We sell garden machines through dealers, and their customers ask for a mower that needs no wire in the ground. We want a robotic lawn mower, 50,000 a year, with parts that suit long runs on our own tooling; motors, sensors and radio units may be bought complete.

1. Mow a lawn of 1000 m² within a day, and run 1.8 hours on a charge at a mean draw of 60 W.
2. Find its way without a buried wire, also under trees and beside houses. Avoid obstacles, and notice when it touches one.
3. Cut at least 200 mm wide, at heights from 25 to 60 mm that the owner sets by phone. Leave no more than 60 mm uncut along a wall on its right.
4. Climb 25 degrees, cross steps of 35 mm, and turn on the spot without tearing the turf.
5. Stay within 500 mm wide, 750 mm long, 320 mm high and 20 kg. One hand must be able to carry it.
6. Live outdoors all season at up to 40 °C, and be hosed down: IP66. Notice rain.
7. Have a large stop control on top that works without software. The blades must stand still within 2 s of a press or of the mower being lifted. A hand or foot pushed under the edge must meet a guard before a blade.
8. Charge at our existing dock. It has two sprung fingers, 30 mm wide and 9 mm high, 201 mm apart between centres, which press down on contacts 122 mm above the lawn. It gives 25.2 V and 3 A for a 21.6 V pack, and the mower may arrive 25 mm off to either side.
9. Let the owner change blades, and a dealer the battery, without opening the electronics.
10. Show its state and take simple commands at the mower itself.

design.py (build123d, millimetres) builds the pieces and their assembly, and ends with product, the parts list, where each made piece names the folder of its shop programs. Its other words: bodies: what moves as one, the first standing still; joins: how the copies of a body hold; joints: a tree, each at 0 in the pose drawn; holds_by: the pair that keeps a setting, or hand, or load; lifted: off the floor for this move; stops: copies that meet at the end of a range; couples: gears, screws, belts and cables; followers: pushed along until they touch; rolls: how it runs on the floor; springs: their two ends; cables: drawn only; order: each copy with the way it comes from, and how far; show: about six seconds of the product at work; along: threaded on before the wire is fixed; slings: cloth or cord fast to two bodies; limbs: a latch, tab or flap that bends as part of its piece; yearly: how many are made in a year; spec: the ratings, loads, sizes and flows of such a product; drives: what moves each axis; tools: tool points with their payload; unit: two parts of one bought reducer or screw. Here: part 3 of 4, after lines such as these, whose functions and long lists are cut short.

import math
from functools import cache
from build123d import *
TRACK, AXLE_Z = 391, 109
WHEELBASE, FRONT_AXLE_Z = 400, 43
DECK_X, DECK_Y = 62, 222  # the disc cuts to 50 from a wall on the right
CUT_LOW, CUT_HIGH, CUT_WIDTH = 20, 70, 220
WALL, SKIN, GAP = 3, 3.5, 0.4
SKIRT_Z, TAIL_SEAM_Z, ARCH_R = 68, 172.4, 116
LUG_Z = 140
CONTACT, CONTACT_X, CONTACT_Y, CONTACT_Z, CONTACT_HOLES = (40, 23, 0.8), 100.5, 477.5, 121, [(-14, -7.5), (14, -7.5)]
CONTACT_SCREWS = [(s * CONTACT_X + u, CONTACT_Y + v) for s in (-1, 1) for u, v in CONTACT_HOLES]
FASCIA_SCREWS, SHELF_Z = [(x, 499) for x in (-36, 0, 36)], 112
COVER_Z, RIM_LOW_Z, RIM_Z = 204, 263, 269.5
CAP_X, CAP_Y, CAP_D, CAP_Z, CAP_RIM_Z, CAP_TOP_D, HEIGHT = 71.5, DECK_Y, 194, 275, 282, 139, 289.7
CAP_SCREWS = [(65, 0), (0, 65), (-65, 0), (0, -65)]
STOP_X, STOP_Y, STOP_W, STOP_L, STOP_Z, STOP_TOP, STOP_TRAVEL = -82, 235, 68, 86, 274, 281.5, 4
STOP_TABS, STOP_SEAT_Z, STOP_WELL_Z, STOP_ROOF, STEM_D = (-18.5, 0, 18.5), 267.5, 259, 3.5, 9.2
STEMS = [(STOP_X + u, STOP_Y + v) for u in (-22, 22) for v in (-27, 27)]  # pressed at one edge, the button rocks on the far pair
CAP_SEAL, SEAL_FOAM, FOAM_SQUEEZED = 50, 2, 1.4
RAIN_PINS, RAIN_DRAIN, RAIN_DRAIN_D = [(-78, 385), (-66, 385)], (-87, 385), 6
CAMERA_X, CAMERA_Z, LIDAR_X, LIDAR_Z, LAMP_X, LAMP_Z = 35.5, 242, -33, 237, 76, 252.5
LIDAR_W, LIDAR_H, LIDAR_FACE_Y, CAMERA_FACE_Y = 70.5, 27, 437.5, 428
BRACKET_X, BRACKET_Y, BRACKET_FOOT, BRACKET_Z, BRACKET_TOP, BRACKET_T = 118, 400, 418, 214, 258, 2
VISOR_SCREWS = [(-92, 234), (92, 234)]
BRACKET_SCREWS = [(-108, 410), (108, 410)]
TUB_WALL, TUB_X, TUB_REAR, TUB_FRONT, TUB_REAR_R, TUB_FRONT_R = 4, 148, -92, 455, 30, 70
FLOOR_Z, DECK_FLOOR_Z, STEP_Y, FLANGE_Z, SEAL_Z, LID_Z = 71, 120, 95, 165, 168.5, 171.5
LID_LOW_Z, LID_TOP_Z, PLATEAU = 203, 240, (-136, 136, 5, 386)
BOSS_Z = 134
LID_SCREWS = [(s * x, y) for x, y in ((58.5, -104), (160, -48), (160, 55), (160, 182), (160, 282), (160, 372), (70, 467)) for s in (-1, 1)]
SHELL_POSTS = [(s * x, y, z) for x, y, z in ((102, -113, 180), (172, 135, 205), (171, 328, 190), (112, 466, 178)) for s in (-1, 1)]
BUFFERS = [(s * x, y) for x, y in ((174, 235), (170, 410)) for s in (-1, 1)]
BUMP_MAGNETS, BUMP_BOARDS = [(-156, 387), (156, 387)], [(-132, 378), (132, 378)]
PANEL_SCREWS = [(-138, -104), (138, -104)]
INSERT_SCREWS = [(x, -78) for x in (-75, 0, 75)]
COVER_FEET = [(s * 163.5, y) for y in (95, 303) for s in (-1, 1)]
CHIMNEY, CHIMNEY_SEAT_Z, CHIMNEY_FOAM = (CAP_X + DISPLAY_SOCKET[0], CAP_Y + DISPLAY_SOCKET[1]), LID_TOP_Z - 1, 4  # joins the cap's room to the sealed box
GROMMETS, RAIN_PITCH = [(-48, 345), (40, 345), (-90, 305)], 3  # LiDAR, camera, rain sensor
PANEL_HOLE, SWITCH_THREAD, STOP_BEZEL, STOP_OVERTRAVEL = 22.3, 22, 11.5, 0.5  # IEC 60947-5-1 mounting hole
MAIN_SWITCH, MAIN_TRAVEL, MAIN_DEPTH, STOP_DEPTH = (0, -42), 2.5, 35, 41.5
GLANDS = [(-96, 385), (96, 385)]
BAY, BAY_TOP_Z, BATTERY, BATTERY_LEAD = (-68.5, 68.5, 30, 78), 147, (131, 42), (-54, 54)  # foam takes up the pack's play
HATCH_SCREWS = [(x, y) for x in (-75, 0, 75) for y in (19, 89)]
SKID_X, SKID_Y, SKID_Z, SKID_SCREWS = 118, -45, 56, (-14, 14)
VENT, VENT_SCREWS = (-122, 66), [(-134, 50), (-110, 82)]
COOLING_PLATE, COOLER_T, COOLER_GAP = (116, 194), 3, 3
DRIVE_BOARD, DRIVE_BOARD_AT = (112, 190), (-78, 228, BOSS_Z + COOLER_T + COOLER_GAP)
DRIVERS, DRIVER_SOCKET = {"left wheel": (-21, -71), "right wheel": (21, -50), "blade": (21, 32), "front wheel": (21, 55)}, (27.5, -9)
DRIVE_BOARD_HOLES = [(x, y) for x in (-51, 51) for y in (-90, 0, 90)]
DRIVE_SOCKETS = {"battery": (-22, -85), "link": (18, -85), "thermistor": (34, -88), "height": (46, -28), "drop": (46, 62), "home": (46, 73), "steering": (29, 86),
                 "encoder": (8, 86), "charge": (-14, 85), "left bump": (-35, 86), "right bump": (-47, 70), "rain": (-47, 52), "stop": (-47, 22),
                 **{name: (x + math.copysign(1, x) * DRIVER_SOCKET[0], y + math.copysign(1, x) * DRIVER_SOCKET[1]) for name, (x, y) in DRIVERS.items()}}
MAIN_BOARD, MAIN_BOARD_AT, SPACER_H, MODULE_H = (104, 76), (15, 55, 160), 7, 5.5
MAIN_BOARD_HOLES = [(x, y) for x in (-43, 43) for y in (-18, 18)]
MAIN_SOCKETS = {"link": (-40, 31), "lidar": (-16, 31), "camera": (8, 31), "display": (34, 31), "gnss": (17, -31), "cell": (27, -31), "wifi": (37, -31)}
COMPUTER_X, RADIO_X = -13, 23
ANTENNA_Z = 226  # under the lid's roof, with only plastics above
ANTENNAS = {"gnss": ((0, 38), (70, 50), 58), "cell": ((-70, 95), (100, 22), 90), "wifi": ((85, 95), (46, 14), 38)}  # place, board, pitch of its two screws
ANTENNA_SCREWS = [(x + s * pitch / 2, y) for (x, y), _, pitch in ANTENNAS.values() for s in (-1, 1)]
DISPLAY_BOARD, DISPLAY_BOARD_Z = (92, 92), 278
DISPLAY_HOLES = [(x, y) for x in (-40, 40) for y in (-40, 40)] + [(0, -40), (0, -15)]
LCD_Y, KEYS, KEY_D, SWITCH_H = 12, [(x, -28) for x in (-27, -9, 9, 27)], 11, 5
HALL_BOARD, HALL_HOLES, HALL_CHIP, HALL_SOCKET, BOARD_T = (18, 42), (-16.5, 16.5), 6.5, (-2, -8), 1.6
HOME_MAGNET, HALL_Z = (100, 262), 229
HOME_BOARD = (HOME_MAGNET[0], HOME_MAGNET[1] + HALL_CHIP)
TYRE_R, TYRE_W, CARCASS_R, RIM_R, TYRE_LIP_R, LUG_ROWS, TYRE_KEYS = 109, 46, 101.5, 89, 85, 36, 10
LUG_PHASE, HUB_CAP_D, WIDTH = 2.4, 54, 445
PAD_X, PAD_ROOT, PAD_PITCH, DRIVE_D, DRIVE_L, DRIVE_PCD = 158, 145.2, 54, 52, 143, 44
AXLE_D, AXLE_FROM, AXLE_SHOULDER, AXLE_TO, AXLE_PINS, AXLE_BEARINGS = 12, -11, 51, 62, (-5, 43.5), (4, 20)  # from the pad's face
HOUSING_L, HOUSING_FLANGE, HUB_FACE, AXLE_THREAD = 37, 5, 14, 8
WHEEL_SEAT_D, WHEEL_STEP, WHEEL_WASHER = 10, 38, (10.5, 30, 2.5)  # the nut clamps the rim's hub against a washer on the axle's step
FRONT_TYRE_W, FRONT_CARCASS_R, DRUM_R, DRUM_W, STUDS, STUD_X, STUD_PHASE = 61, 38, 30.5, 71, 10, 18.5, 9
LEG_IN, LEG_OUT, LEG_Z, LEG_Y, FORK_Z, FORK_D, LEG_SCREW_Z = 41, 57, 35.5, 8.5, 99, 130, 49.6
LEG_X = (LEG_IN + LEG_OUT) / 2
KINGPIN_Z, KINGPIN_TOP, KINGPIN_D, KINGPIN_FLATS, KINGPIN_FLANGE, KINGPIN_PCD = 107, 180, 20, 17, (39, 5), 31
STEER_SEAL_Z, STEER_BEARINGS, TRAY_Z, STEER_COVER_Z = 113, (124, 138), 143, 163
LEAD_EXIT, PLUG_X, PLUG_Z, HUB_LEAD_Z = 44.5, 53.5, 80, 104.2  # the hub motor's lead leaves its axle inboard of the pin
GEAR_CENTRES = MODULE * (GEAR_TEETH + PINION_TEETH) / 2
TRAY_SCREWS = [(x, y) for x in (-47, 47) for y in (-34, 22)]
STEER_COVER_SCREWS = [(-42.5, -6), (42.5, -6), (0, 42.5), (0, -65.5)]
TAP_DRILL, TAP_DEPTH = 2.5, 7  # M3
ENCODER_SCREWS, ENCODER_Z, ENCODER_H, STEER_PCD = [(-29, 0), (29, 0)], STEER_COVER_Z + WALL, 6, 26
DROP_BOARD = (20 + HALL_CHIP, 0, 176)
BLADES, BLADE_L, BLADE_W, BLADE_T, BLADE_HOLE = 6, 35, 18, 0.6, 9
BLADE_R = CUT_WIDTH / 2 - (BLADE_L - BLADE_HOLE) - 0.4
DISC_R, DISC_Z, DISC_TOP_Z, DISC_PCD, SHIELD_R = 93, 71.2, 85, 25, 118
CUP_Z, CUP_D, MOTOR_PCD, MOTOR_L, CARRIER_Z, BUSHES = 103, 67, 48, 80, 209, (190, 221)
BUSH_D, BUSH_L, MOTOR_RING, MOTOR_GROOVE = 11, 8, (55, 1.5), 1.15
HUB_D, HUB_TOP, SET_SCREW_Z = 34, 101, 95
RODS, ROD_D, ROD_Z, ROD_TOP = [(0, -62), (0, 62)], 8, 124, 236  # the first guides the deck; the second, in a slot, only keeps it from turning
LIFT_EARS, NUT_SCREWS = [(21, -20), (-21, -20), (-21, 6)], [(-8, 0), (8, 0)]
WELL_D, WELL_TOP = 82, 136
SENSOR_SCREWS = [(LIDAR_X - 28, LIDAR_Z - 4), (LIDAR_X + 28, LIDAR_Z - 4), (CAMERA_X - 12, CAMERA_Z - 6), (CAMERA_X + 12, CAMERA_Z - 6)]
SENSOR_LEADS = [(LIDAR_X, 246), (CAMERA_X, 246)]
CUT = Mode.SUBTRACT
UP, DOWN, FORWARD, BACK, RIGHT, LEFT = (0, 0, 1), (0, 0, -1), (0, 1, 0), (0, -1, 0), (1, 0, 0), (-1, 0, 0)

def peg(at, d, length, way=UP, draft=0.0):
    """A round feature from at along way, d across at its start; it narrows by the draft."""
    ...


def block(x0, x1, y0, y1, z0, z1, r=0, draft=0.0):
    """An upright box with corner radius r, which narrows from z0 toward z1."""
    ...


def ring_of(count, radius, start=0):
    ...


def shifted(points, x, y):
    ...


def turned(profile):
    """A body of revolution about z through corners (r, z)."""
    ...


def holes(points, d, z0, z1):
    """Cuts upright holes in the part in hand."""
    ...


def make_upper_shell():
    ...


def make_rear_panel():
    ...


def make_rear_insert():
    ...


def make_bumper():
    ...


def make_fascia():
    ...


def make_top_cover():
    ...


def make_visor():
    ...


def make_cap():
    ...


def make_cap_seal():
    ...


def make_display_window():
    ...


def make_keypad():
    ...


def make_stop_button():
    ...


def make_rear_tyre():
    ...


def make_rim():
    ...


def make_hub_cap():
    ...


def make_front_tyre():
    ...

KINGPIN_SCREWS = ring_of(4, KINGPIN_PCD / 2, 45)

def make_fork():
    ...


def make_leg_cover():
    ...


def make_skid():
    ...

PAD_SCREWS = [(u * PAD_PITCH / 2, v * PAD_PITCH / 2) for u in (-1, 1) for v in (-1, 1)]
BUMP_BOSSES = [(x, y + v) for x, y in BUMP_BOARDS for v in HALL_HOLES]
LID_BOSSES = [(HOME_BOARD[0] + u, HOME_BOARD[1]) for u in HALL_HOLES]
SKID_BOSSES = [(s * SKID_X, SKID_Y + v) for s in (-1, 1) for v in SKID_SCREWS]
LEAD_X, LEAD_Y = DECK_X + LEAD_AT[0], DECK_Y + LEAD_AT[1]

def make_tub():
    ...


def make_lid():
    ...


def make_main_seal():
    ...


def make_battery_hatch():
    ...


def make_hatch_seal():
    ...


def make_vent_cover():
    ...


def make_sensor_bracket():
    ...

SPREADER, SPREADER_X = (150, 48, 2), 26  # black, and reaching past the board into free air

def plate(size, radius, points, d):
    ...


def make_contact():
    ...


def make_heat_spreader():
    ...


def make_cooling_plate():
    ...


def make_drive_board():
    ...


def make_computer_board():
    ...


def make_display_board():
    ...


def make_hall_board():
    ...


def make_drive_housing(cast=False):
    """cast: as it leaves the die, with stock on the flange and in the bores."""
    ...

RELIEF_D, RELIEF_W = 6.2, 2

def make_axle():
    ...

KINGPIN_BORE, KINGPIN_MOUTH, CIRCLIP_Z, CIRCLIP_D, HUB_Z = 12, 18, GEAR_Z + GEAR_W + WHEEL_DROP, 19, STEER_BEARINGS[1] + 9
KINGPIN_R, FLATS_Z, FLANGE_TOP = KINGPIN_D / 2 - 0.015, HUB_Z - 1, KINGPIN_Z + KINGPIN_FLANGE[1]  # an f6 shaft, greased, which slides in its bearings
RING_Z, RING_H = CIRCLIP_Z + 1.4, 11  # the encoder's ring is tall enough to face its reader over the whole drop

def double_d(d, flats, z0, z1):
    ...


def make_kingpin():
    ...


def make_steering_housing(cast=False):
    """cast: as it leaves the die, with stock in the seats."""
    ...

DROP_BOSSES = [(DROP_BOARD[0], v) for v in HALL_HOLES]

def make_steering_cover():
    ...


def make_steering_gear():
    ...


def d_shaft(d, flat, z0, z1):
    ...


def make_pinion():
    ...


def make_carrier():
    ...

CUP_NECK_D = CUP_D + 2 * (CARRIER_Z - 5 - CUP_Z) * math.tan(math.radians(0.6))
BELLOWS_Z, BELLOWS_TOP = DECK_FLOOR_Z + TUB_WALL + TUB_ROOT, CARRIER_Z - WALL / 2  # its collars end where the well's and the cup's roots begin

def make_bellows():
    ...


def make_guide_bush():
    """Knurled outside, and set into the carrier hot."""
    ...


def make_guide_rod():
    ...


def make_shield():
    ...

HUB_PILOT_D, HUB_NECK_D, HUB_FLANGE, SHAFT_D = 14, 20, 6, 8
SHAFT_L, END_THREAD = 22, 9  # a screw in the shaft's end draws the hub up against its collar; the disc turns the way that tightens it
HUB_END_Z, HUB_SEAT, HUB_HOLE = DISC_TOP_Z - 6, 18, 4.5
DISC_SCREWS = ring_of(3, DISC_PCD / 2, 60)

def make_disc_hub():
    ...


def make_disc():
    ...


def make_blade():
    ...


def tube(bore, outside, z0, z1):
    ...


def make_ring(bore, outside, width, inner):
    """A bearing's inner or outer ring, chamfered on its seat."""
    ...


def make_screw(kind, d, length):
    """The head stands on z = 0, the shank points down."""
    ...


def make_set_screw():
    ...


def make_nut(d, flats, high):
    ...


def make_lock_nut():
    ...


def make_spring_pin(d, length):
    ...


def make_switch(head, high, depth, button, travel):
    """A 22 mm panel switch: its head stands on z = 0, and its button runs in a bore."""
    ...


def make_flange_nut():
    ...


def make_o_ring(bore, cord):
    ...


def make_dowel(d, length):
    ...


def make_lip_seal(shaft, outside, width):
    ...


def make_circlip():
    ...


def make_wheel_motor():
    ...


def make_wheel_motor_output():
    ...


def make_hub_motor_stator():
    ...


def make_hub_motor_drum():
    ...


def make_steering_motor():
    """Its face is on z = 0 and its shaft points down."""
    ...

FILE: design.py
def make_steering_motor_shaft():
    with BuildPart() as shaft:
        add([peg((0, 0, -6.5), 8, 18.4), d_shaft(8, 7, -16, -6.5)])
    return shaft.part


def make_encoder():
    with BuildPart() as encoder:
        add([tube(29.6, 42, 0, ENCODER_H), block(-33, 33, -4, 4, 0, 1.6, 3.5) - peg((0, 0, -1), 30, 4)])
        holes(ENCODER_SCREWS, 3.2, -1, 2)
    return encoder.part


def make_encoder_ring():
    with BuildPart() as ring:
        add(peg((0, 0, 0), 28, RING_H))
        add(double_d(2 * KINGPIN_R - 0.02, KINGPIN_FLATS, 0, RING_H), mode=CUT)
    return ring.part


def make_blade_motor():
    with BuildPart() as motor:
        add(turned([(4.05, -3), (13, -3), (13, 0), (29.5, 0), (30, 0.5), (30, MOTOR_L - 4), (26, MOTOR_L), (0, MOTOR_L), (0, 66), (15.2, 66), (15.2, 14), (4.05, 14)]))
        holes(ring_of(6, MOTOR_PCD / 2, 30), 4, 0, 10)
    return motor.part


def make_blade_motor_rotor():
    with BuildPart() as rotor:
        add([peg((0, 0, 14.1), 30, 51.8), peg((0, 0, -5), SHAFT_D - 0.02, 20), d_shaft(SHAFT_D - 0.02, 7, -SHAFT_L, -5)])
        add(peg((0, 0, -5), 11, 1.6))
        holes([(0, 0)], 4, -SHAFT_L, END_THREAD - SHAFT_L)
    return rotor.part


def make_lift_motor():
    low = DECK_FLOOR_Z + TUB_WALL + 1
    with BuildPart() as motor:
        add([block(-16, 16, -31, 15, low, low + 22.5, 3), peg((0, -31, low + 12), 24, 33, BACK)])
        add([block(x - 5.5, x + 5.5, y - 4.5, y + 4.5, BOSS_Z, BOSS_Z + 2.5, 1) for x, y in LIFT_EARS])
        holes(LIFT_EARS, 3.9, BOSS_Z - 1, BOSS_Z + 3)
        holes([(0, 0)], 8.1, low + 4, low + 23)
    return motor.part


def make_lead_screw():
    return tube(0, 8, DECK_FLOOR_Z + TUB_WALL + 5.1, 228)


def make_lead_nut():
    with BuildPart() as nut:
        add([tube(8.1, 22, -3.5, 0), tube(8.1, 10.2, -5, 10)])
        holes(NUT_SCREWS, 3, -4, 1)
    return nut.part


def make_blade_screw():
    """Its shoulder bears on z = 0 and its thread points down."""
    step = DISC_Z - CUT_HIGH
    with BuildPart() as screw:
        add(turned([(0, -5.5), (1.6, -5.5), (2, -5), (2, 0), (3, 0), (3, step), (5, step), (5, step + 1), (3.5, step + 1.8), (0, step + 1.8)]))
        with BuildSketch(Plane.XY.offset(step + 1.8)):
            RegularPolygon(1.45, 6)
        extrude(amount=-1.8, mode=CUT)
    return screw.part


def make_buffer():
    high = FLANGE_Z - LUG_Z
    with BuildPart() as buffer:
        add(peg((0, 0, 0), 15, high))
        holes([(0, 0)], 4, 0, 6)
        holes([(0, 0)], 4, high - 6, high)
    return buffer.part


def make_gland():
    """Drawn shut on a cable of 3."""
    with BuildPart() as gland:
        add([make_nut(7, 15, 3.5), turned([(3.5, -11), (6, -11), (6, 5.5), (8.4, 5.5), (8.4, 16), (6, 22), (1.5, 22), (1.5, 12), (3.5, 12)])])
    return gland.part


def make_grommet(d, places):
    """Drawn stretched on its cables."""
    with BuildPart() as grommet:
        add(turned([(0, -2), (4.5, -2), (5.8, -0.3), (5.8, 0), (5, 0), (5, SKIN), (7.5, SKIN), (7.5, SKIN + 2), (0, SKIN + 2)]))
        holes([(x, 0) for x in places], d, -2, SKIN + 2)
    return grommet.part


def make_plug(d, length, wire, places=(0,)):
    """A mated pair of sealed in-line connectors, about its middle."""
    with BuildPart() as plug:
        add(make_dowel(d, length).moved(Location((0, 0, -length / 2))))
        add(tube(d - 0.8, d + 1, -0.3, 0.3), mode=CUT)
        holes([(x, 0) for x in places], wire, -length / 2, length / 2)
    return plug.part


def make_antenna(size, pitch, patch=0):
    """A printed antenna, or the ground plane of a ceramic patch."""
    with BuildPart() as antenna:
        add(plate((*size, BOARD_T), 3, [(-pitch / 2, 0), (pitch / 2, 0)], 3.2))
        if patch:
            add(block(-patch / 2, patch / 2, -patch / 2, patch / 2, BOARD_T, BOARD_T + 9, 4))
    return antenna.part


def make_battery_band():
    with BuildPart() as band:
        with BuildSketch():
            RectangleRounded(BATTERY[0] + 4, BATTERY[1] + 4, 7)
            RectangleRounded(*BATTERY, 5, mode=CUT)
        extrude(amount=12)
    return band.part


def make_vent():
    return turned([(0, -5), (7, -5), (8.5, -3), (8.5, 0), (5.9, 0), (5.9, TUB_WALL + 0.05), (6.35, TUB_WALL + 0.05), (5.5, TUB_WALL + 3), (4.9, TUB_WALL + 3), (4.9, -2), (0, -2)])


def make_box(length, width, high, r=1):
    with BuildPart() as box:
        add(block(-length / 2, length / 2, -width / 2, width / 2, 0, high, r))
    return box.part


LENSES = [(0, 18, 25), (-24.7, 9.5, 17), (24.7, 9.5, 17)]  # place, glass, bezel


def make_lidar():
    """Its face is on z = 0."""
    depth = LIDAR_FACE_Y - BRACKET_Y
    with BuildPart() as lidar:
        add([block(-LIDAR_W / 2, LIDAR_W / 2, -LIDAR_H / 2, LIDAR_H / 2, 0, -10, 3), block(-37, 37, -16, 16, -10, -depth, 3)])
        add([block(s * u - 0.5, s * u + 0.5, v * 8.6, v * 12, 1, -0.6) for s in (-1, 1) for v in (-1, 1) for u in (17, 20, 23, 26, 29, 32)], mode=CUT)
        for x, glass, bezel in LENSES:
            add([peg((x, 0, 0), bezel, 1, DOWN, 30), peg((x, 0, 0), glass, 3.5, DOWN)], mode=CUT)
        holes([(LIDAR_X - x, z - LIDAR_Z) for x, z in SENSOR_SCREWS[:2]], 3, -depth, 7 - depth)
    return lidar.part


def make_lens(d):
    with BuildPart() as lens:
        with BuildSketch(Plane.XZ):
            with BuildLine():
                Polyline((0, 3), (0, 0), (d / 2, 0), (d / 2, 1.8))
                TangentArc((0, 3), (d / 2, 1.8), tangent=(1, 0))
            make_face()
        revolve(axis=Axis.Z)
    return lens.part


def make_camera():
    """Its face is on z = 0; the arm carries the fill light."""
    depth, u, v = CAMERA_FACE_Y - BRACKET_Y, CAMERA_X - LAMP_X, LAMP_Z - CAMERA_Z
    with BuildPart() as camera:
        add([block(-17, 17, -12, 12, 0, -depth, 2), block(u - 8, 0, v - 5.5, v + 4.5, -6, -depth, 2), block(u - 7.2, u + 7.2, v - 4.4, v + 4.4, 7, -6, 2.8)])
        add([peg((0, 0, 0), 13, 1.5, UP, 20), peg((0, 0, 1.5), 8, 1, UP, 20)])
        add(peg((0, 0, 2), 4, 1), mode=CUT)
        holes([(CAMERA_X - x, z - CAMERA_Z) for x, z in SENSOR_SCREWS[2:]], 3, -depth, 7 - depth)
    return camera.part


# ---- Places
def seat(x, y, z, way=UP):
    """The place of a screw or the like whose head looks along way."""
    return Location(Plane(origin=(x, y, z), z_dir=way))


def seats(points, z, way=UP):
    return [seat(x, y, z, way) for x, y in points]


def facing(x, y, z):
    return Location(Plane(origin=(x, y, z), x_dir=LEFT, z_dir=FORWARD))


def copies(name, count, first=1):
    return [f"{name}-{k}" for k in range(first, first + count)]


SIDES = (-1, 1)  # the first copy is the left one
PHASES = [Rot(0, 0, 180 / LUG_ROWS - s * LUG_PHASE) for s in SIDES]
PADS = [Location((s * PAD_X, 0, AXLE_Z)) * Rot(0, 90 * s, 0) for s in SIDES]
AXLES = [pad * phase for pad, phase in zip(PADS, PHASES)]
WHEELS = [axle * Pos(0, 0, TRACK / 2 - PAD_X) for axle in AXLES]
STEER, DECK, LEAD_AXIS, CAP = Pos(0, WHEELBASE, 0), Pos(DECK_X, DECK_Y, 0), Pos(LEAD_X, LEAD_Y, 0), Pos(CAP_X, CAP_Y, 0)
STEER_MOTOR = STEER * Pos(0, -GEAR_CENTRES, STEER_COVER_Z + WALL)
FRONT = STEER * Pos(0, 0, FRONT_AXLE_Z) * Rot(0, 90, 0)
MOTOR = DECK * Pos(0, 0, CUP_Z + WALL)
MAIN, COOLER = Pos(*MAIN_BOARD_AT) * Pos(0, 0, BOARD_T), Pos(*DRIVE_BOARD_AT[:2], BOSS_Z)
LIDAR = facing(LIDAR_X, LIDAR_FACE_Y, LIDAR_Z)
PIVOTS = shifted(ring_of(BLADES, BLADE_R), DECK_X, DECK_Y)
RING_MAGNETS = [*seats(BUMP_MAGNETS, LUG_Z - WALL, DOWN), seat(*HOME_MAGNET, CARRIER_Z + WALL)]
HALL_BOARDS = [*(Pos(x, y, BOSS_Z) * Rot(0, 0, 180 * (x < 0)) for x, y in BUMP_BOARDS), Location(Plane(origin=(*HOME_BOARD, HALL_Z), x_dir=BACK, z_dir=DOWN)),
               STEER * Pos(*DROP_BOARD) * Rot(0, 0, 180)]
DROP_SCREWS = [STEER * p for p in seats(DROP_BOSSES, DROP_BOARD[2] + BOARD_T)]
STOP_SWITCH, POWER_SWITCH = Pos(STOP_X, STOP_Y, LID_TOP_Z), seat(*MAIN_SWITCH, FLOOR_Z, DOWN)
SPRING_TOP, STEM_Z, LEG_COVER_Y = STOP_TOP - STOP_ROOF, STOP_WELL_Z - 4, WHEELBASE - LEG_Y - 0.2
CHARGE_RUNS = [(Vector(s * CONTACT_X, CONTACT_SCREWS[0][1], 102), Vector(*gland, 102)) for s, gland in zip(SIDES, GLANDS)]
RAIN_RUN_Y, RAIN_RUN_Z = 358, 250
AERIALS = {name: Pos(*at, ANTENNA_Z - BOARD_T) for name, (at, *_) in ANTENNAS.items()}

if __name__ == "__main__":
    tapping = lambda d, length: make_screw("TAPPING", d, length)
    socket = lambda d, length: make_screw("ISO4762", d, length)
    button = lambda d, length: make_screw("ISO7380", d, length)
    tyre, rim, hub_cap, housing, axle, skid = make_rear_tyre(), make_rim(), make_hub_cap(), make_drive_housing(), make_axle(), make_skid()

    wheel_motor, wheel_output, leg_cover, rod, blade = make_wheel_motor(), make_wheel_motor_output(), make_leg_cover(), make_guide_rod(), make_blade()
    hall_board, contact, blade_screw, buffer, gland, bush = make_hall_board(), make_contact(), make_blade_screw(), make_buffer(), make_gland(), make_guide_bush()
    washer = tube(4.3, 12, 0, 1)
    assembly = Compound(children=[
        Location() * make_tub(),  # Tub-1
        Location() * make_lid(),  # Lid-1
        Pos(0, 0, SEAL_Z) * make_main_seal(),  # Main seal-1
        *[p * tapping(4.2, 19) for p in seats(LID_SCREWS, FLANGE_Z, DOWN)],  # Lid screw
        Location() * make_upper_shell(),  # Upper shell-1
        *[seat(x, y, z - TUB_WALL, DOWN) * tapping(4.2, 13) for x, y, z in SHELL_POSTS],  # Shell screw
        Location() * make_rear_panel(),  # Rear panel-1
        *[p * tapping(4.2, 13) for p in seats(PANEL_SCREWS, FLANGE_Z - 2.96, DOWN)],  # Panel screw
        Location() * make_rear_insert(),  # Rear insert-1
        *[p * tapping(4.2, 13) for p in seats(INSERT_SCREWS, SKIRT_Z, DOWN)],  # Insert screw
        Location() * make_bumper(),  # Bumper-1
        *[p * buffer for p in seats(BUFFERS, LUG_Z)],  # Buffer
        *[p * button(4, 8) for p in seats(BUFFERS, SEAL_Z) + seats(BUFFERS, LUG_Z - WALL, DOWN)],  # Buffer screw
        *[p * tube(3.2, 10, 0, 3) for p in RING_MAGNETS],  # Ring magnet
        *[p * Pos(0, 0, 3) * tapping(2.9, 9.5) for p in RING_MAGNETS],  # Magnet screw
        Location() * make_fascia(),  # Fascia-1
        *[p * tapping(3.5, 13) for p in seats(FASCIA_SCREWS, SHELF_Z + 3.17)],  # Fascia screw
        *[Pos(s * CONTACT_X, CONTACT_Y, CONTACT_Z) * contact for s in SIDES],  # Charging contact
        *[p * button(3, 8) for p in seats(CONTACT_SCREWS, CONTACT_Z + CONTACT[2])],  # Contact screw
        *[p * make_lock_nut() for p in seats(CONTACT_SCREWS, CONTACT_Z - 2.97, DOWN)],  # Contact nut
        *[seat(*(a + b) / 2, b - a) * make_plug(8, 30, 3) for a, b in CHARGE_RUNS],  # Charge plug
        Location() * make_top_cover(),  # Top cover-1
        *[p * tapping(4.2, 13) for p in seats(COVER_FEET, COVER_Z + WALL)],  # Cover screw
        Pos(*CHIMNEY, CHIMNEY_SEAT_Z) * tube(16, 30, 0, CHIMNEY_FOAM),  # Chimney seal-1
        *[p * button(3, 8) for p in seats(RAIN_PINS, RIM_Z - 2.5)],  # Rain electrode
        *[p * make_lock_nut() for p in seats(RAIN_PINS, RIM_Z - 5.5, DOWN)],  # Electrode nut
        facing(GROMMETS[2][0], RAIN_RUN_Y - 22, RAIN_RUN_Z) * make_plug(8, 22, 1.4, [s * RAIN_PITCH / 2 for s in SIDES]),  # Rain plug-1
        Pos(*CHIMNEY, CHIMNEY_SEAT_Z + 18) * make_plug(8, 22, 4),  # Display plug-1
        CAP * make_cap(),  # Cap-1
        CAP * Pos(0, 0, CAP_Z) * make_cap_seal(),  # Cap seal-1
        *[CAP * p * tapping(3.5, 13) for p in seats(CAP_SCREWS, CAP_Z - SKIN, DOWN)],  # Cap screw
        CAP * Pos(0, LCD_Y, HEIGHT - 1.2) * make_display_window(),  # Display window-1
        CAP * make_keypad(),  # Keypad-1
        CAP * Pos(0, 0, DISPLAY_BOARD_Z) * make_display_board(),  # Display board-1
        CAP * Pos(0, LCD_Y, DISPLAY_BOARD_Z + BOARD_T) * make_box(60, 43, 7),  # Display-1
        *[CAP * p * tapping(2.9, 8) for p in seats(DISPLAY_HOLES, DISPLAY_BOARD_Z, DOWN)],  # Display screw
        Location() * make_stop_button(),  # Stop button-1
        *[p * tube(10.4, 12, 0, SPRING_TOP - STOP_WELL_Z) for p in seats(STEMS, STOP_WELL_Z)],  # Stop spring
        *[p * washer for p in seats(STEMS, STEM_Z, DOWN)],  # Stem washer
        *[p * tapping(3.5, 9.5) for p in seats(STEMS, STEM_Z - 1, DOWN)],  # Stem screw
        STOP_SWITCH * make_switch(29, STOP_BEZEL, STOP_DEPTH, 21, STOP_TRAVEL + STOP_OVERTRAVEL),  # Stop switch-1
        STOP_SWITCH * tube(0, 21, STOP_BEZEL - 8, STOP_BEZEL + STOP_TRAVEL),  # Stop switch plunger-1
        POWER_SWITCH * make_switch(25, 2.5, MAIN_DEPTH, 17, MAIN_TRAVEL),  # Main switch-1
        POWER_SWITCH * tube(0, 17, -5.5, 2.5),  # Main switch button-1
        *[p * make_nut(SWITCH_THREAD, 26, 4) for p in (seat(STOP_X, STOP_Y, LID_TOP_Z - SKIN, DOWN), seat(*MAIN_SWITCH, FLOOR_Z + TUB_WALL))],  # Switch nut
        Location() * make_visor(),  # Visor-1
        Location() * make_sensor_bracket(),  # Sensor bracket-1
        *[seat(x, BRACKET_Y - BRACKET_T, z, BACK) * tapping(3.5, 13) for x, z in VISOR_SCREWS],  # Visor screw
        *[seat(x, BRACKET_Y - BRACKET_T, z, BACK) * socket(3, 8) for x, z in SENSOR_SCREWS],  # Sensor screw
        *[p * tapping(3.5, 13) for p in seats(BRACKET_SCREWS, BRACKET_Z + BRACKET_T)],  # Bracket screw
        LIDAR * make_lidar(),  # LiDAR-1
        LIDAR * Pos(0, 0, -3.5) * make_lens(LENSES[0][1]),  # Receiver lens-1
        *[LIDAR * Pos(x, 0, -3.5) * make_lens(d) for x, d, _ in LENSES[1:]],  # Emitter lens
        facing(CAMERA_X, CAMERA_FACE_Y, CAMERA_Z) * make_camera(),  # Camera-1
        *[p * make_grommet(4, [0]) for p in seats(GROMMETS[:2], LID_TOP_Z - SKIN)],  # Grommet
        Pos(*GROMMETS[2], LID_TOP_Z - SKIN) * make_grommet(1.4, [s * RAIN_PITCH / 2 for s in SIDES]),  # Twin grommet-1
        *[p * gland for p in seats(GLANDS, DECK_FLOOR_Z + TUB_WALL)],  # Gland
        *[p * make_nut(12, 18, 6) for p in seats(GLANDS, DECK_FLOOR_Z, DOWN)],  # Gland nut
        seat(*VENT, FLOOR_Z) * make_vent(),  # Vent-1
        Location() * make_vent_cover(),  # Vent cover-1
        *[p * tapping(3.5, 13) for p in seats(VENT_SCREWS, SKIRT_Z, DOWN)],  # Vent screw
        *[Pos(s * SKID_X, SKID_Y, FLOOR_Z) * skid for s in SIDES],  # Skid
        *[p * tapping(4.2, 13) for p in seats(SKID_BOSSES, SKIRT_Z, DOWN)],  # Skid screw
        Pos(0, (BAY[2] + BAY[3]) / 2, FLOOR_Z + 2) * make_box(*BATTERY, BAY_TOP_Z - FLOOR_Z - 4, 5),  # Battery-1
        Pos(0, (BAY[2] + BAY[3]) / 2, BAY_TOP_Z - 15) * make_battery_band(),  # Battery band-1
        *[Pos(0, (BAY[2] + BAY[3]) / 2, z) * make_box(84, 34, 2.8, 3) for z in (FLOOR_Z - 0.4, BAY_TOP_Z - 2.4)],  # Battery pad
        Location() * make_battery_hatch(),  # Battery hatch-1
        Pos(0, 0, FLOOR_Z - FOAM_SQUEEZED) * make_hatch_seal(),  # Hatch seal-1
        *[p * tapping(3.5, 13) for p in seats(HATCH_SCREWS, SKIRT_Z, DOWN)],  # Hatch screw
        Pos(*DRIVE_BOARD_AT) * make_drive_board(),  # Drive board-1
        COOLER * make_cooling_plate(),  # Cooling plate-1
        *[COOLER * p * tube(3.2, 7, 0, COOLER_GAP) for p in seats(DRIVE_BOARD_HOLES, COOLER_T)],  # Board spacer
        *[COOLER * p * make_box(16, 18, COOLER_GAP + 0.5) for p in seats(DRIVERS.values(), COOLER_T)],  # Driver pad
        *[Pos(*DRIVE_BOARD_AT) * p * tapping(2.9, 16) for p in seats(DRIVE_BOARD_HOLES, BOARD_T)],  # Board screw
        Pos(*MAIN_BOARD_AT) * make_computer_board(),  # Computer board-1
        MAIN * Pos(COMPUTER_X, 0, 0) * make_box(42, 42, MODULE_H),  # Computer module-1
        MAIN * Pos(RADIO_X, 0, 0) * make_box(22, 30, 3),  # Radio module-1
        MAIN * Pos(COMPUTER_X, 0, MODULE_H) * make_box(36, 36, SPACER_H - MODULE_H + 0.3),  # Thermal pad-1
        *[MAIN * p * tube(3.2, 6, 0, SPACER_H) for p in seats(MAIN_BOARD_HOLES, 0)],  # Spacer
        MAIN * Pos(SPREADER_X, 0, SPACER_H) * make_heat_spreader(),  # Heat spreader-1
        *[MAIN * p * tapping(2.9, 19) for p in seats(MAIN_BOARD_HOLES, SPACER_H + SPREADER[2])],  # Spreader screw
        AERIALS["gnss"] * make_antenna(*ANTENNAS["gnss"][1:], 40),  # Antenna-1
        AERIALS["cell"] * make_antenna(*ANTENNAS["cell"][1:]),  # Cell antenna-1
        AERIALS["wifi"] * make_antenna(*ANTENNAS["wifi"][1:]),  # Wi-Fi antenna-1
        *[p * tapping(2.9, 9.5) for p in seats(ANTENNA_SCREWS, ANTENNA_Z - BOARD_T, DOWN)],  # Antenna screw
        *[p * hall_board for p in HALL_BOARDS],  # Hall board
        *[p * tapping(2.9, 9.5) for p in seats(BUMP_BOSSES, BOSS_Z + BOARD_T) + seats(LID_BOSSES, HALL_Z - BOARD_T, DOWN) + DROP_SCREWS],  # Hall screw
        *[p * wheel_motor for p in PADS],  # Wheel motor
        *[p * wheel_output for p in AXLES],  # Wheel motor output
        *[p * housing for p in PADS],  # Drive housing
        *[p * q * tube(4.5, 7, 0, 1) for p in PADS for q in seats(ring_of(4, DRIVE_PCD / 2), HOUSING_FLANGE)],  # Screw seal
        *[p * q * socket(4, 12) for p in PADS for q in seats(ring_of(4, DRIVE_PCD / 2), HOUSING_FLANGE + 1)],  # Wheel motor screw
        *[p * q * tapping(4.2, 16) for p in PADS for q in seats(PAD_SCREWS, HOUSING_FLANGE)],  # Drive screw
        *[p * Pos(0, 0, -0.8) * make_o_ring(DRIVE_D, 2) for p in PADS],  # Drive O-ring
        *[p * axle for p in AXLES],  # Axle
        *[p * Pos(0, 0, z) * make_ring(AXLE_D, 17.1, 8, True) for p in PADS for z in AXLE_BEARINGS],  # Axle bearing inner
        *[p * Pos(0, 0, z) * make_ring(17.2, 28, 8, False) for p in PADS for z in AXLE_BEARINGS],  # Axle bearing outer
        *[p * Pos(0, 0, HOUSING_L - 2) * Rot(180, 0, 0) * make_lip_seal(AXLE_D, 24, 6) for p in PADS],  # Axle seal
        *[p * seat(-10, 0, AXLE_PINS[0], RIGHT) * make_dowel(4, 20) for p in AXLES],  # Coupling pin
        *[p * Pos(0, 0, WHEEL_STEP) * tube(*WHEEL_WASHER[:2], 0, WHEEL_WASHER[2]) for p in AXLES],  # Wheel washer
        *[p * seat(-15, 0, AXLE_PINS[1], RIGHT) * make_dowel(4, 30) for p in AXLES],  # Wheel pin
        *[p * rim for p in WHEELS],  # Rim
        *[p * tyre for p in WHEELS],  # Rear tyre
        *[p * Pos(0, 0, HUB_FACE) * make_flange_nut() for p in WHEELS],  # Wheel nut
        *[p * hub_cap for p in WHEELS],  # Hub cap
        STEER * make_steering_housing(),  # Steering housing-1
        STEER * Pos(0, 0, TRAY_Z - 0.8) * make_o_ring(44, 2),  # Steering O-ring-1
        *[STEER * p * tapping(4.2, 16) for p in seats(TRAY_SCREWS, TRAY_Z + WALL)],  # Steering screw
        *[STEER * Pos(0, 0, z) * make_ring(KINGPIN_D, 25.4, 9, True) for z in STEER_BEARINGS],  # Kingpin bearing inner
        *[STEER * Pos(0, 0, z) * make_ring(25.5, 37, 9, False) for z in STEER_BEARINGS],  # Kingpin bearing outer
        STEER * Pos(0, 0, STEER_SEAL_Z) * make_lip_seal(24, 38, 7),  # Kingpin seal-1
        STEER * make_kingpin(),  # Kingpin-1
        STEER * tube(4, KINGPIN_BORE + 1.4, KINGPIN_TOP - 9, KINGPIN_TOP - 1),  # Cable seal-1
        STEER * make_steering_gear(),  # Steering gear-1
        STEER * Pos(0, 0, CIRCLIP_Z) * make_circlip(),  # Circlip-1
        STEER * make_steering_cover(),  # Steering cover-1
        *[STEER * p * socket(3, 8) for p in seats(STEER_COVER_SCREWS, STEER_COVER_Z + WALL)],  # Steering cover screw
        STEER_MOTOR * make_steering_motor(),  # Steering motor-1
        STEER_MOTOR * make_steering_motor_shaft(),  # Steering motor shaft-1
        *[STEER_MOTOR * p * button(3, 8) for p in seats(ring_of(4, STEER_PCD / 2, 45), -WALL, DOWN)],  # Steering motor screw
        STEER * Pos(0, -GEAR_CENTRES, 0) * make_pinion(),  # Pinion-1
        STEER * Pos(0, 0, ENCODER_Z) * make_encoder(),  # Encoder-1
        STEER * Pos(0, 0, RING_Z) * make_encoder_ring(),  # Encoder ring-1
        STEER * Pos(0, 0, RING_Z + RING_H) * tube(KINGPIN_D, 25, 0, 3),  # Drop magnet-1
        *[STEER * p * tapping(2.9, 8) for p in seats(ENCODER_SCREWS, ENCODER_Z + 1.6)],  # Encoder screw
        STEER * make_fork(),  # Fork-1
        *[STEER * p * washer for p in seats(KINGPIN_SCREWS, FORK_Z, DOWN)],  # Fork washer
        *[STEER * p * button(4, 14) for p in seats(KINGPIN_SCREWS, FORK_Z - 1, DOWN)],  # Fork screw
        FRONT * make_hub_motor_stator(),  # Hub motor stator-1
        FRONT * Rot(0, 0, STUD_PHASE) * make_hub_motor_drum(),  # Hub motor drum-1
        FRONT * Rot(0, 0, STUD_PHASE) * make_front_tyre(),  # Front tyre-1
        *[seat(s * LEG_X, WHEELBASE - 8, FRONT_AXLE_Z, FORWARD) * make_spring_pin(4, 16) for s in SIDES],  # Fork pin
        Pos(PLUG_X, WHEELBASE, PLUG_Z) * make_plug(8, 22, 4),  # Hub motor plug-1
        *[Location(Plane(origin=(s * LEG_X, LEG_COVER_Y, LEG_SCREW_Z), x_dir=RIGHT, z_dir=BACK)) * leg_cover for s in SIDES],  # Leg cover
        *[seat(s * LEG_X, LEG_COVER_Y - 1.6, LEG_SCREW_Z, BACK) * tapping(2.2, 6.5) for s in SIDES],  # Leg screw
        *[DECK * p * rod for p in seats(RODS, ROD_Z)],  # Guide rod
        LEAD_AXIS * make_lift_motor(),  # Lift motor-1
        LEAD_AXIS * make_lead_screw(),  # Lead screw-1
        LEAD_AXIS * Pos(0, 0, CARRIER_Z) * make_lead_nut(),  # Lead nut-1
        *[LEAD_AXIS * p * tapping(3.5, 13) for p in seats(LIFT_EARS, BOSS_Z + 2.5)],  # Lift motor screw
        *[LEAD_AXIS * p * socket(3, 6) for p in seats(NUT_SCREWS, CARRIER_Z + WALL)],  # Lead nut screw
        DECK * make_carrier(),  # Motor carrier-1
        *[DECK * seat(*RODS[0], z, way) * bush for z, way in ((BUSHES[0], UP), (BUSHES[1] + BUSH_L, DOWN))],  # Guide bush
        DECK * make_bellows(),  # Bellows-1
        DECK * tube(WELL_D + 3.2, WELL_D + 4.6, BELLOWS_Z + 1.5, BELLOWS_Z + 8.5),  # Hose clip-1
        DECK * tube(CUP_NECK_D + 3.2, CUP_NECK_D + 4.6, BELLOWS_TOP - 7.5, BELLOWS_TOP - 0.5),  # Neck clip-1
        MOTOR * Pos(0, 0, -MOTOR_GROOVE / 2) * make_o_ring(*MOTOR_RING),  # Blade motor O-ring-1
        MOTOR * make_blade_motor(),  # Blade motor-1
        MOTOR * make_blade_motor_rotor(),  # Blade motor rotor-1
        *[DECK * p * socket(4, 10) for p in seats(ring_of(3, MOTOR_PCD / 2, 30), CUP_Z, DOWN)],  # Blade motor screw
        DECK * make_shield(),  # Blade shield-1
        *[DECK * p * socket(4, 12) for p in seats(ring_of(3, MOTOR_PCD / 2, 90), CUP_Z - WALL, DOWN)],  # Shield screw
        DECK * make_disc_hub(),  # Disc hub-1
        DECK * seat(9, 0, SET_SCREW_Z, RIGHT) * make_set_screw(),  # Set screw-1
        DECK * seat(0, 0, HUB_END_Z, DOWN) * socket(4, 12),  # Hub screw-1
        DECK * make_disc(),  # Blade disc-1
        *[DECK * p * socket(4, 8) for p in seats(DISC_SCREWS, DISC_TOP_Z - 3, DOWN)],  # Disc screw
        *[p * tube(4, 5, -6, 0) for p in seats(PIVOTS, DISC_Z, DOWN)],  # Blade insert
        *[Pos(x, y, CUT_HIGH) * Rot(0, 0, 360 * k / BLADES) * blade for k, (x, y) in enumerate(PIVOTS)],  # Blade
        *[p * blade_screw for p in seats(PIVOTS, DISC_Z, DOWN)],  # Blade screw
    ])


# ---- Harness
# The leads come with their glands, grommets and seals on them, and their plugs pass the holes for these. Each lead that leaves the sealed box parts outside it,
# at an in-line plug or at the LiDAR's and camera's sockets, so the covers and the bumper are plugged in with the lid shut.
# Leads to the lid, the covers and the battery have 120 more length than their ways, and those to the wheel drives 150, so that these come off before they are unplugged
# The bumper's two leads pass the front wheel in the open, so they are cut to their ways and held by their glands; they are plugged from below, with the bumper on.
def cable(d, corners, bodies=("frame",), finish="black rubber"):
    """A cable along straight runs with bends of 3.3 diameters; bodies names the body at each corner, and the last holds for the rest."""
    points, bodies = [Vector(p) for p in corners], [*bodies, *[bodies[-1]] * len(corners)]
    ways = [(b - a).normalized() for a, b in zip(points, points[1:])]
    through = [(bodies[0], points[0], ways[0])]
    for body_name, corner, before, after in zip(bodies[1:], points[1:], ways, ways[1:]):
        lead = 3.3 * d * math.tan(math.radians(before.get_angle(after)) / 2)
        through += [(body_name, corner - before * lead, before), (body_name, corner + after * lead, after)] if lead > 0.01 else [(body_name, corner, after)]
    through.append((bodies[len(points) - 1], points[-1], ways[-1]))
    return {"d": d, "finish": finish, "through": [[name, [round(v, 2) for v in at], [round(v, 3) for v in way]] for name, at, way in through]}


def down_to(board, socket, z):
    """The last two corners of a cable that comes down into a socket."""
    x, y = board[0] + socket[0], board[1] + socket[1]
    return [(x, y, z), (x, y, board[2] + BOARD_T)]


def to_drive(name, z):
    return down_to(DRIVE_BOARD_AT, DRIVE_SOCKETS[name], z)


def to_main(name, z):
    return down_to(MAIN_BOARD_AT, MAIN_SOCKETS[name], z)


def up_from(x, y, z0, z1):
    return [(x, y, z0), (x, y, z1)]


def charge_lead(side):
    start, end = CHARGE_RUNS[side > 0]
    over = [(60, 324, 180), (-30, 302, 180)] if side > 0 else []
    return [(start.X, start.Y, CONTACT_Z), start, *up_from(*end, 174 + 6 * side), *over, *to_drive("charge", 174 + 6 * side)]


def sensor_lead(k):
    (x, z), (gx, gy) = SENSOR_LEADS[k], GROMMETS[k]
    return [(x, BRACKET_Y, z), (x, 388, z), (x, 372, 257), *up_from(gx, gy, 257, 220)]


def rain_lead(k):
    (x, y), (gx, gy), off = RAIN_PINS[k], GROMMETS[2], RAIN_PITCH * (k - 0.5)
    return [*up_from(x, y, RIM_Z - 10.5, RAIN_RUN_Z), (gx + off, RAIN_RUN_Y, RAIN_RUN_Z), *up_from(gx + off, gy, RAIN_RUN_Z, 200), *to_drive("rain", 200)]


def hall_lead(k, z):
    """The first two corners of a Hall board's cable."""
    x, y, top = (HALL_BOARDS[k] * Pos(*HALL_SOCKET, BOARD_T)).position
    return up_from(x, y, top, z)


def battery_lead(side, z):
    return up_from(BATTERY_LEAD[0], BATTERY_LEAD[1] + 3 * side, BAY_TOP_Z - 2, z)


def switch_lead(side, z):
    return up_from(MAIN_SWITCH[0] + 4 * side, MAIN_SWITCH[1], FLOOR_Z + MAIN_DEPTH, z)


MOTOR_END_X = PAD_X - DRIVE_L
CABLES = [
    cable(3, [*battery_lead(-1, 168), (BATTERY_LEAD[0], MAIN_SWITCH[1], 168), *switch_lead(-1, 168)[::-1]], finish="red rubber"),
    cable(3, [*switch_lead(1, 178), (-70, MAIN_SWITCH[1], 178), *to_drive("battery", 178)], finish="red rubber"),
    cable(3, [*battery_lead(1, 168), *to_drive("battery", 168)]),
    cable(2, [*up_from(BATTERY_LEAD[0] + 4, BATTERY_LEAD[1], BAY_TOP_Z - 2, 174), *to_drive("thermistor", 174)], finish="white rubber"),
    cable(4, [(-MOTOR_END_X, -8, AXLE_Z), *up_from(0, -8, AXLE_Z, 186), *to_drive("left wheel", 186)]),
    cable(4, [(MOTOR_END_X, 8, AXLE_Z), *up_from(0, 8, AXLE_Z, 190), *to_drive("right wheel", 190)]),
    cable(4, [*up_from(LEAD_EXIT, WHEELBASE, FRONT_AXLE_Z + 3, 52.5), *up_from(PLUG_X, WHEELBASE, 64, HUB_LEAD_Z), *up_from(0, WHEELBASE, HUB_LEAD_Z, KINGPIN_TOP - 5),
              (0, WHEELBASE, 194), (-42, 392, 194), *to_drive("front wheel", 194)], ["fork"] * 6 + ["frame"]),
    cable(4, [*up_from(DECK_X, DECK_Y, CUP_Z + WALL + MOTOR_L, 227), (14, 226, 227), (-8, 246, 205), *to_drive("blade", 205)], ["deck"] * 3 + ["frame"]),
    cable(3, [(-14, WHEELBASE - GEAR_CENTRES, 208), (-32, WHEELBASE - GEAR_CENTRES, 208), *to_drive("steering", 208)]),
    cable(3, [*up_from(LEAD_X, LEAD_Y - 55, DECK_FLOOR_Z + TUB_WALL + 25, 170), (-14, 140, 170), *to_drive("height", 170)]),
    cable(2, [(-14.8, WHEELBASE - 14.8, ENCODER_Z + 3.5), (-60, WHEELBASE - 60, ENCODER_Z + 3.5), *to_drive("encoder", ENCODER_Z + 3.5)], finish="grey rubber"),
    cable(3, charge_lead(-1)),
    cable(3, charge_lead(1), finish="red rubber"),
    cable(3.6, [*hall_lead(0, 160), *to_drive("left bump", 160)], finish="grey rubber"),
    cable(3.6, [*hall_lead(1, 186), (70, 318, 186), *to_drive("right bump", 186)], finish="grey rubber"),
    cable(3.6, [*up_from(STOP_X, STOP_Y, LID_TOP_Z - STOP_DEPTH, 174), *to_drive("stop", 174)], finish="yellow rubber"),
    cable(3.6, [*hall_lead(2, 172), (112, 308, 172), *to_drive("home", 172)], finish="grey rubber"),
    cable(3.6, [*hall_lead(3, 193), (34, 345, 193), *to_drive("drop", 178)], finish="grey rubber"),
    cable(4, [*to_main("link", 180)[::-1], *to_drive("link", 180)], finish="grey rubber"),
    cable(4, [*sensor_lead(0), (-24, 130, 220), *to_main("lidar", 220)]),
    cable(4, [*sensor_lead(1), (-18, 312, 220), (-16, 134, 220), *to_main("camera", 220)]),
    cable(4, [*up_from(*CHIMNEY, DISPLAY_BOARD_Z, 221), *to_main("display", 221)], finish="grey rubber"),
    cable(1.4, rain_lead(0), finish="blue rubber"),
    cable(1.4, rain_lead(1), finish="blue rubber"),
    *[cable(1.4, [*up_from(*at.position, z), *to_main(name, z)]) for (name, at), z in zip(AERIALS.items(), (200, 210, 210))]]


# ---- Product
def made(material, finish, **words):
    return {"material": material, "finish": finish, **words}


def unit(name, finish, grams, material="mild steel S235", **words):
    return {"bought": name, "finish": finish, "grams": grams, "material": material, **words}


def tapped(points, d, z0, z1):
    pitch = {3: 0.5, 4: 0.7}[d]
    return [{"male": False, "d": d, "pitch": pitch, "from": [x, y, z0], "to": [x, y, z1]} for x, y in points]


BLUE, CHARCOAL, BLACK, ORANGE = "#9aa7ba paint", "#343537 plastic", "#18191a plastic", "#fb5a16 rubber"
WHEEL_MOTOR = "brushless planetary gear motor 24 V 35 W, 30:1, 5 N m, with Hall sensors and a 0.2 N m spring-applied brake on the motor shaft"
HUB_MOTOR = "brushless geared hub motor 24 V 18 W, 8:1, 1.2 N m, IP67, with bearings, seals and Hall sensors"
STEERING_MOTOR = "planetary gear motor 24 V 8 W, 50:1, 1 N m"
LIFT_MOTOR = "worm gear motor 24 V 4 W with pulse encoder, Tr8x2 lead screw and flange nut"
BLADE_MOTOR = "brushless motor 24 V 100 W peak, 2500 rpm, 0.06 N m/A, 0.4 ohm, IP67, with two 608 bearings, shaft seal, tapped shaft end and Hall sensors"
STOP_UNIT = "push button switch 22 mm, IP66 with panel gasket, spring return, two break contacts that open at 1.5 of 4.5 travel"
MAIN_UNIT = "latching push switch 22 mm, 24 V 15 A, IP67 with panel gasket"
LIDAR_UNIT = "solid-state LiDAR 5 V 4 W, IP67, with sealed socket"
ENCODER = "absolute inductive ring encoder 5 V, bore 20"
MADE = {
    "Tub": made("PP-GF30", CHARCOAL), "Lid": made("PP-GF30", CHARCOAL), "Main seal": made("silicone", "white rubber"),
    "Upper shell": made("ASA", BLUE), "Rear panel": made("ASA", BLUE), "Rear insert": made("PP", BLACK), "Bumper": made("PP", CHARCOAL),
    "Fascia": made("PP", CHARCOAL), "Charging contact": made("phosphor bronze", "nickel"), "Top cover": made("ASA", "#222325 plastic"),
    "Cap": made("ASA", "#b4b6b9 paint"), "Display window": made("PC", "clear"), "Keypad": made("silicone", "dark grey rubber"),
    "Stop button": made("ASA", "#dc1f2e plastic"), "Stop spring": made("stainless steel 304", "stainless steel"), "Visor": made("PC", "#222325 plastic"),
    "Sensor bracket": made("aluminium 5052-H32", "#1b1b1c paint"), "Vent cover": made("PP-GF30", BLACK), "Skid": made("PP-GF30", BLACK),
    "Battery hatch": made("PP-GF30", BLACK), "Hatch seal": made("foam", "black foam"), "Cap seal": made("foam", "black foam"), "Heat spreader": made("aluminium 5052-H32", "black anodised aluminium"),
    "Cooling plate": made("aluminium 5052-H32", "aluminium"),
    "Drive board": made("FR4", "green"), "Computer board": made("FR4", "green"), "Display board": made("FR4", "green"), "Hall board": made("FR4", "green"),
    "Drive housing": made("aluminium A380", "aluminium"),
    "Axle": made("stainless steel 303", "stainless steel",
                 threads=[{"male": True, "d": AXLE_THREAD, "pitch": 1.25, "from": [0, 0, AXLE_TO], "to": [0, 0, AXLE_SHOULDER + RELIEF_W]}]),
    "Rim": made("PP-GF30", BLACK), "Rear tyre": made("rubber EPDM", ORANGE), "Hub cap": made("ASA", CHARCOAL),
    "Steering housing": made("aluminium A380", "aluminium", threads=tapped(STEER_COVER_SCREWS, 3, STEER_COVER_Z, STEER_COVER_Z - TAP_DEPTH)),
    "Steering cover": made("PA6-GF30", BLACK), "Kingpin": made("stainless steel 303", "stainless steel", threads=tapped(KINGPIN_SCREWS, 4, KINGPIN_Z, FLANGE_TOP)),
    "Steering gear": made("acetal (POM)", "white plastic"), "Pinion": made("sintered steel", "steel"), "Fork": made("PA6-GF30", "#28292b plastic"),
    "Front tyre": made("rubber EPDM", ORANGE), "Leg cover": made("PA6-GF30", "#28292b plastic"), "Guide rod": made("stainless steel 304", "stainless steel"),
    "Motor carrier": made("PP-GF30", BLACK), "Bellows": made("rubber EPDM", "black rubber"),
    "Blade shield": made("PP-GF30", BLACK), "Guide bush": made("brass C360", "brass"),
    "Disc hub": made("aluminium 6061-T6", "aluminium"), "Blade disc": made("PA6-GF30", CHARCOAL), "Blade": made("stainless steel 420", "stainless steel")}

# Machine screws without a locking nut have a thread-locking patch
STANDARD = {
    "TAPPING 4.2x19": ["Lid screw"], "TAPPING 4.2x16": ["Drive screw", "Steering screw"],
    "TAPPING 4.2x13": ["Cover screw", "Shell screw", "Panel screw", "Insert screw", "Skid screw"],
    "TAPPING 3.5x13": ["Fascia screw", "Cap screw", "Visor screw", "Bracket screw", "Vent screw", "Hatch screw", "Lift motor screw"],
    "TAPPING 3.5x9.5": ["Stem screw"], "TAPPING 2.9x19": ["Spreader screw"], "TAPPING 2.9x16": ["Board screw"],
    "TAPPING 2.9x9.5": ["Hall screw", "Magnet screw", "Antenna screw"],
    "TAPPING 2.9x8": ["Display screw", "Encoder screw"], "TAPPING 2.2x6.5": ["Leg screw"], "ISO7380 M4x8": ["Buffer screw"], "ISO7380 M3x8": ["Rain electrode", "Contact screw", "Steering motor screw"],
    "ISO4762 M3x6": ["Lead nut screw"], "ISO4762 M3x8": ["Sensor screw", "Steering cover screw"], "ISO4762 M4x8": ["Disc screw"], "ISO7380 M4x14": ["Fork screw"], "ISO4762 M4x10": ["Blade motor screw"],
    "ISO4762 M4x12": ["Wheel motor screw", "Shield screw", "Hub screw"], "ISO4026 M4x6": ["Set screw"], "ISO10511 M3": ["Electrode nut", "Contact nut"], "ISO4035 M12x1.5": ["Gland nut"],
    "ISO2338 4x20": ["Coupling pin"], "ISO2338 4x30": ["Wheel pin"],
    "INSERT M4x6": ["Blade insert"], "ORING 52x2": ["Drive O-ring"], "ORING 44x2": ["Steering O-ring"], "ORING 55x1.5": ["Blade motor O-ring"]}
SWITCH_THREADS = [{"male": True, "d": SWITCH_THREAD, "pitch": 1, "from": [0, 0, 0], "to": [0, 0, -14]}]
UNITS = {
    "Wheel motor": unit(WHEEL_MOTOR, "steel", 1205, threads=tapped(ring_of(4, DRIVE_PCD / 2), 4, 0, -10)), "Wheel motor output": unit(WHEEL_MOTOR, "steel", 34),
    "Hub motor stator": unit(HUB_MOTOR, "blackened steel", 560), "Hub motor drum": unit(HUB_MOTOR, "black paint", 380, "aluminium A380"),
    "Steering motor": unit(STEERING_MOTOR, "steel", 260, threads=tapped(ring_of(4, STEER_PCD / 2, 45), 3, 0, 7)), "Steering motor shaft": unit(STEERING_MOTOR, "steel", 12),
    "Lift motor": unit(LIFT_MOTOR, "zinc steel", 170), "Lead screw": unit(LIFT_MOTOR, "stainless steel", 34, "stainless steel 304"),
    "Lead nut": unit(LIFT_MOTOR, "brass", 13, "brass C360", threads=tapped(NUT_SCREWS, 3, 0, -3.5)),
    "Blade motor": unit(BLADE_MOTOR, "aluminium", 620, "aluminium A380", threads=tapped(ring_of(6, MOTOR_PCD / 2, 30), 4, 0, 10)),
    "Blade motor rotor": unit(BLADE_MOTOR, "stainless steel", 270, "stainless steel 420", threads=tapped([(0, 0)], 4, -SHAFT_L, END_THREAD - SHAFT_L)),
    "Encoder": unit(ENCODER, "black plastic", 12, "PBT-GF30"), "Encoder ring": unit(ENCODER, "dark grey plastic", 8, "PA6"),
    "Axle bearing inner": unit("ball bearing 6001-2RS C3, 12 x 28 x 8", "steel", 7, "bearing steel 100Cr6"),
    "Axle bearing outer": unit("ball bearing 6001-2RS C3, 12 x 28 x 8", "steel", 14, "bearing steel 100Cr6"),
    "Kingpin bearing inner": unit("ball bearing 6904-2RS, 20 x 37 x 9", "steel", 12, "bearing steel 100Cr6"),
    "Kingpin bearing outer": unit("ball bearing 6904-2RS, 20 x 37 x 9", "steel", 24, "bearing steel 100Cr6"),
    "Axle seal": unit("lip seal 12 x 24 x 6", "black rubber", 4, "rubber NBR"), "Kingpin seal": unit("lip seal 24 x 38 x 7", "black rubber", 7, "rubber NBR"),
    "Circlip": unit("retaining clip DIN 471 20 x 1.2", "blackened steel", 1.3, "spring steel"),
    "Wheel nut": unit("self-locking flange nut DIN 6926 M8", "stainless steel", 8, "stainless steel 304",
                      threads=[{"male": False, "d": AXLE_THREAD, "pitch": 1.25, "from": [0, 0, 0], "to": [0, 0, 9.4]}]),
    "Ring magnet": unit("neodymium ring magnet 10 x 3.2 x 3", "nickel", 1.6), "Drop magnet": unit("neodymium ring magnet 25 x 20 x 3", "nickel", 4),
    "Fork pin": unit("spring pin ISO 8752 4 x 16", "stainless steel", 1, "stainless steel 304"),
    "Screw seal": unit("bonded seal washer M4, 4.5 x 7 x 1", "stainless steel", 0.15, "stainless steel 304"),
    "Cable seal": unit("sealing plug for a 12 mm bore and a 4 mm cable", "black rubber", 1.2, "rubber EPDM"),
    "Chimney seal": unit("closed-cell foam washer 16 x 30 x 4", "black foam", 0.3, "foam"),
    **{name: unit(f"sealed in-line connector pair, {poles}, IP67", "black plastic", 3, "PA6")
       for name, poles in (("Hub motor plug", "8 poles"), ("Display plug", "8 poles"), ("Rain plug", "2 poles"), ("Charge plug", "1 pole 5 A"))},
    "Stop switch": unit(STOP_UNIT, "black plastic", 20, "PA6", threads=SWITCH_THREADS), "Stop switch plunger": unit(STOP_UNIT, "red plastic", 3, "PA6"),
    "Main switch": unit(MAIN_UNIT, "stainless steel", 32, "stainless steel 304", threads=SWITCH_THREADS), "Main switch button": unit(MAIN_UNIT, "stainless steel", 5, "stainless steel 304"),
    "Switch nut": unit("panel nut M22 x 1", "nickel", 6, "brass C360", threads=[{"male": False, "d": SWITCH_THREAD, "pitch": 1, "from": [0, 0, 0], "to": [0, 0, 4]}]),
    "Hose clip": unit("stainless hose clip, one-ear, 85 x 7", "stainless steel", 11, "stainless steel 304", flexible=True),  # drawn shut, without its ear
    "Neck clip": unit("stainless hose clip, one-ear, 72 x 7", "stainless steel", 9, "stainless steel 304", flexible=True),
    "Blade screw": unit("stainless shoulder screw M4 for mower blades", "stainless steel", 1.6, "stainless steel 304",
                        threads=[{"male": True, "d": 4, "pitch": 0.7, "from": [0, 0, 0], "to": [0, 0, -5.5]}]),
    "Buffer": unit("rubber buffer 15 x 25 with two M4 female ends", "black rubber", 9, "rubber NR",
                   threads=tapped([(0, 0)], 4, 0, 6) + tapped([(0, 0)], 4, FLANGE_Z - LUG_Z, FLANGE_Z - LUG_Z - 6)),
    **dict.fromkeys(("Stem washer", "Fork washer"), unit("washer DIN 9021 M4", "stainless steel", 0.8, "stainless steel 304")),
    "Wheel washer": unit("washer DIN 9021 M10", "stainless steel", 12, "stainless steel 304"), "Spacer": unit("nylon spacer 3.2 x 6 x 7", "white plastic", 0.2, "PA6"),
    "Board spacer": unit("nylon spacer 3.2 x 7 x 3", "white plastic", 0.1, "PA6"), "Driver pad": unit("thermal gap pad 16 x 18 x 3.5", "light blue rubber", 3, "silicone"),
    "Gland": unit("cable gland M12 x 1.5 for cables of 2 to 5, IP68 with panel gasket", "black plastic", 4, "PA6", threads=[{"male": True, "d": 12, "pitch": 1.5, "from": [0, 0, 0], "to": [0, 0, -11]}]),
    "Grommet": unit("sealing grommet for a 10 mm hole and a cable of 3 to 5", "black rubber", 1, "rubber EPDM"),
    "Twin grommet": unit("sealing grommet for a 10 mm hole and two wires of 1.2 to 1.6", "black rubber", 1, "rubber EPDM"),
    "Vent": unit("snap-in PTFE membrane vent 12 mm with sealing ring", "black plastic", 1.5, "PA6"),
    "Battery": unit("lithium-ion battery 21.6 V 6 Ah 130 Wh, with protection board, thermistor, keyed socket and pull strap", "#1d3f8f plastic", 780, "PC-ABS V0"),
    "Battery band": unit("self-adhesive foam tape 12 x 2", "black foam", 0.8, "foam"),
    "Battery pad": unit("self-adhesive foam pad 84 x 34 x 2.8", "black foam", 1, "foam"), "Thermal pad": unit("thermal gap pad 36 x 36 x 1.8", "light blue rubber", 7, "silicone"),
    "Computer module": unit("computer module 3.3 V 5 W", "steel", 24), "Radio module": unit("GNSS RTK, 4G, Wi-Fi and Bluetooth module 3.3 V 1 W, with eSIM, band filters and three antenna ports", "steel", 6),
    "Antenna": unit("active dual-band GNSS patch antenna 40 x 40 on a ground plane", "beige plastic", 55, "PBT-GF30"),
    "Cell antenna": unit("printed board antenna 700 to 2700 MHz, 100 x 22", "green", 7, "FR4"),
    "Wi-Fi antenna": unit("printed board antenna 2.4 GHz, 46 x 14", "green", 2, "FR4"), "Display": unit("LCD module 2.4 inch 3.3 V", "black plastic", 22, "PC"),
    "LiDAR": unit(LIDAR_UNIT, "#2b2c2e paint", 130, "aluminium A380",
                  threads=tapped([(LIDAR_X - x, z - LIDAR_Z) for x, z in SENSOR_SCREWS[:2]], 3, BRACKET_Y - LIDAR_FACE_Y, BRACKET_Y - LIDAR_FACE_Y + 7)),
    "Receiver lens": unit(LIDAR_UNIT, "#17457a plastic", 1.5, "glass"), "Emitter lens": unit(LIDAR_UNIT, "#17457a plastic", 0.4, "glass"),
    "Camera": unit("140 degree camera with fill light 5 V 1 W, IP67, with sealed socket", "#333436 paint", 45, "aluminium A380",
                   threads=tapped([(CAMERA_X - x, z - CAMERA_Z) for x, z in SENSOR_SCREWS[2:]], 3, BRACKET_Y - CAMERA_FACE_Y, BRACKET_Y - CAMERA_FACE_Y + 7))}


def put(names, way=UP, travel=40):
    return {"put": [names] if isinstance(names, str) else names, "from": list(way), "travel": travel}


def group(name, first, *steps):
    return {"group": name, "steps": [{"put": [first] if isinstance(first, str) else first}, *steps]}


def bearing(name, k):
    return [f"{name} bearing inner-{k}", f"{name} bearing outer-{k}"]
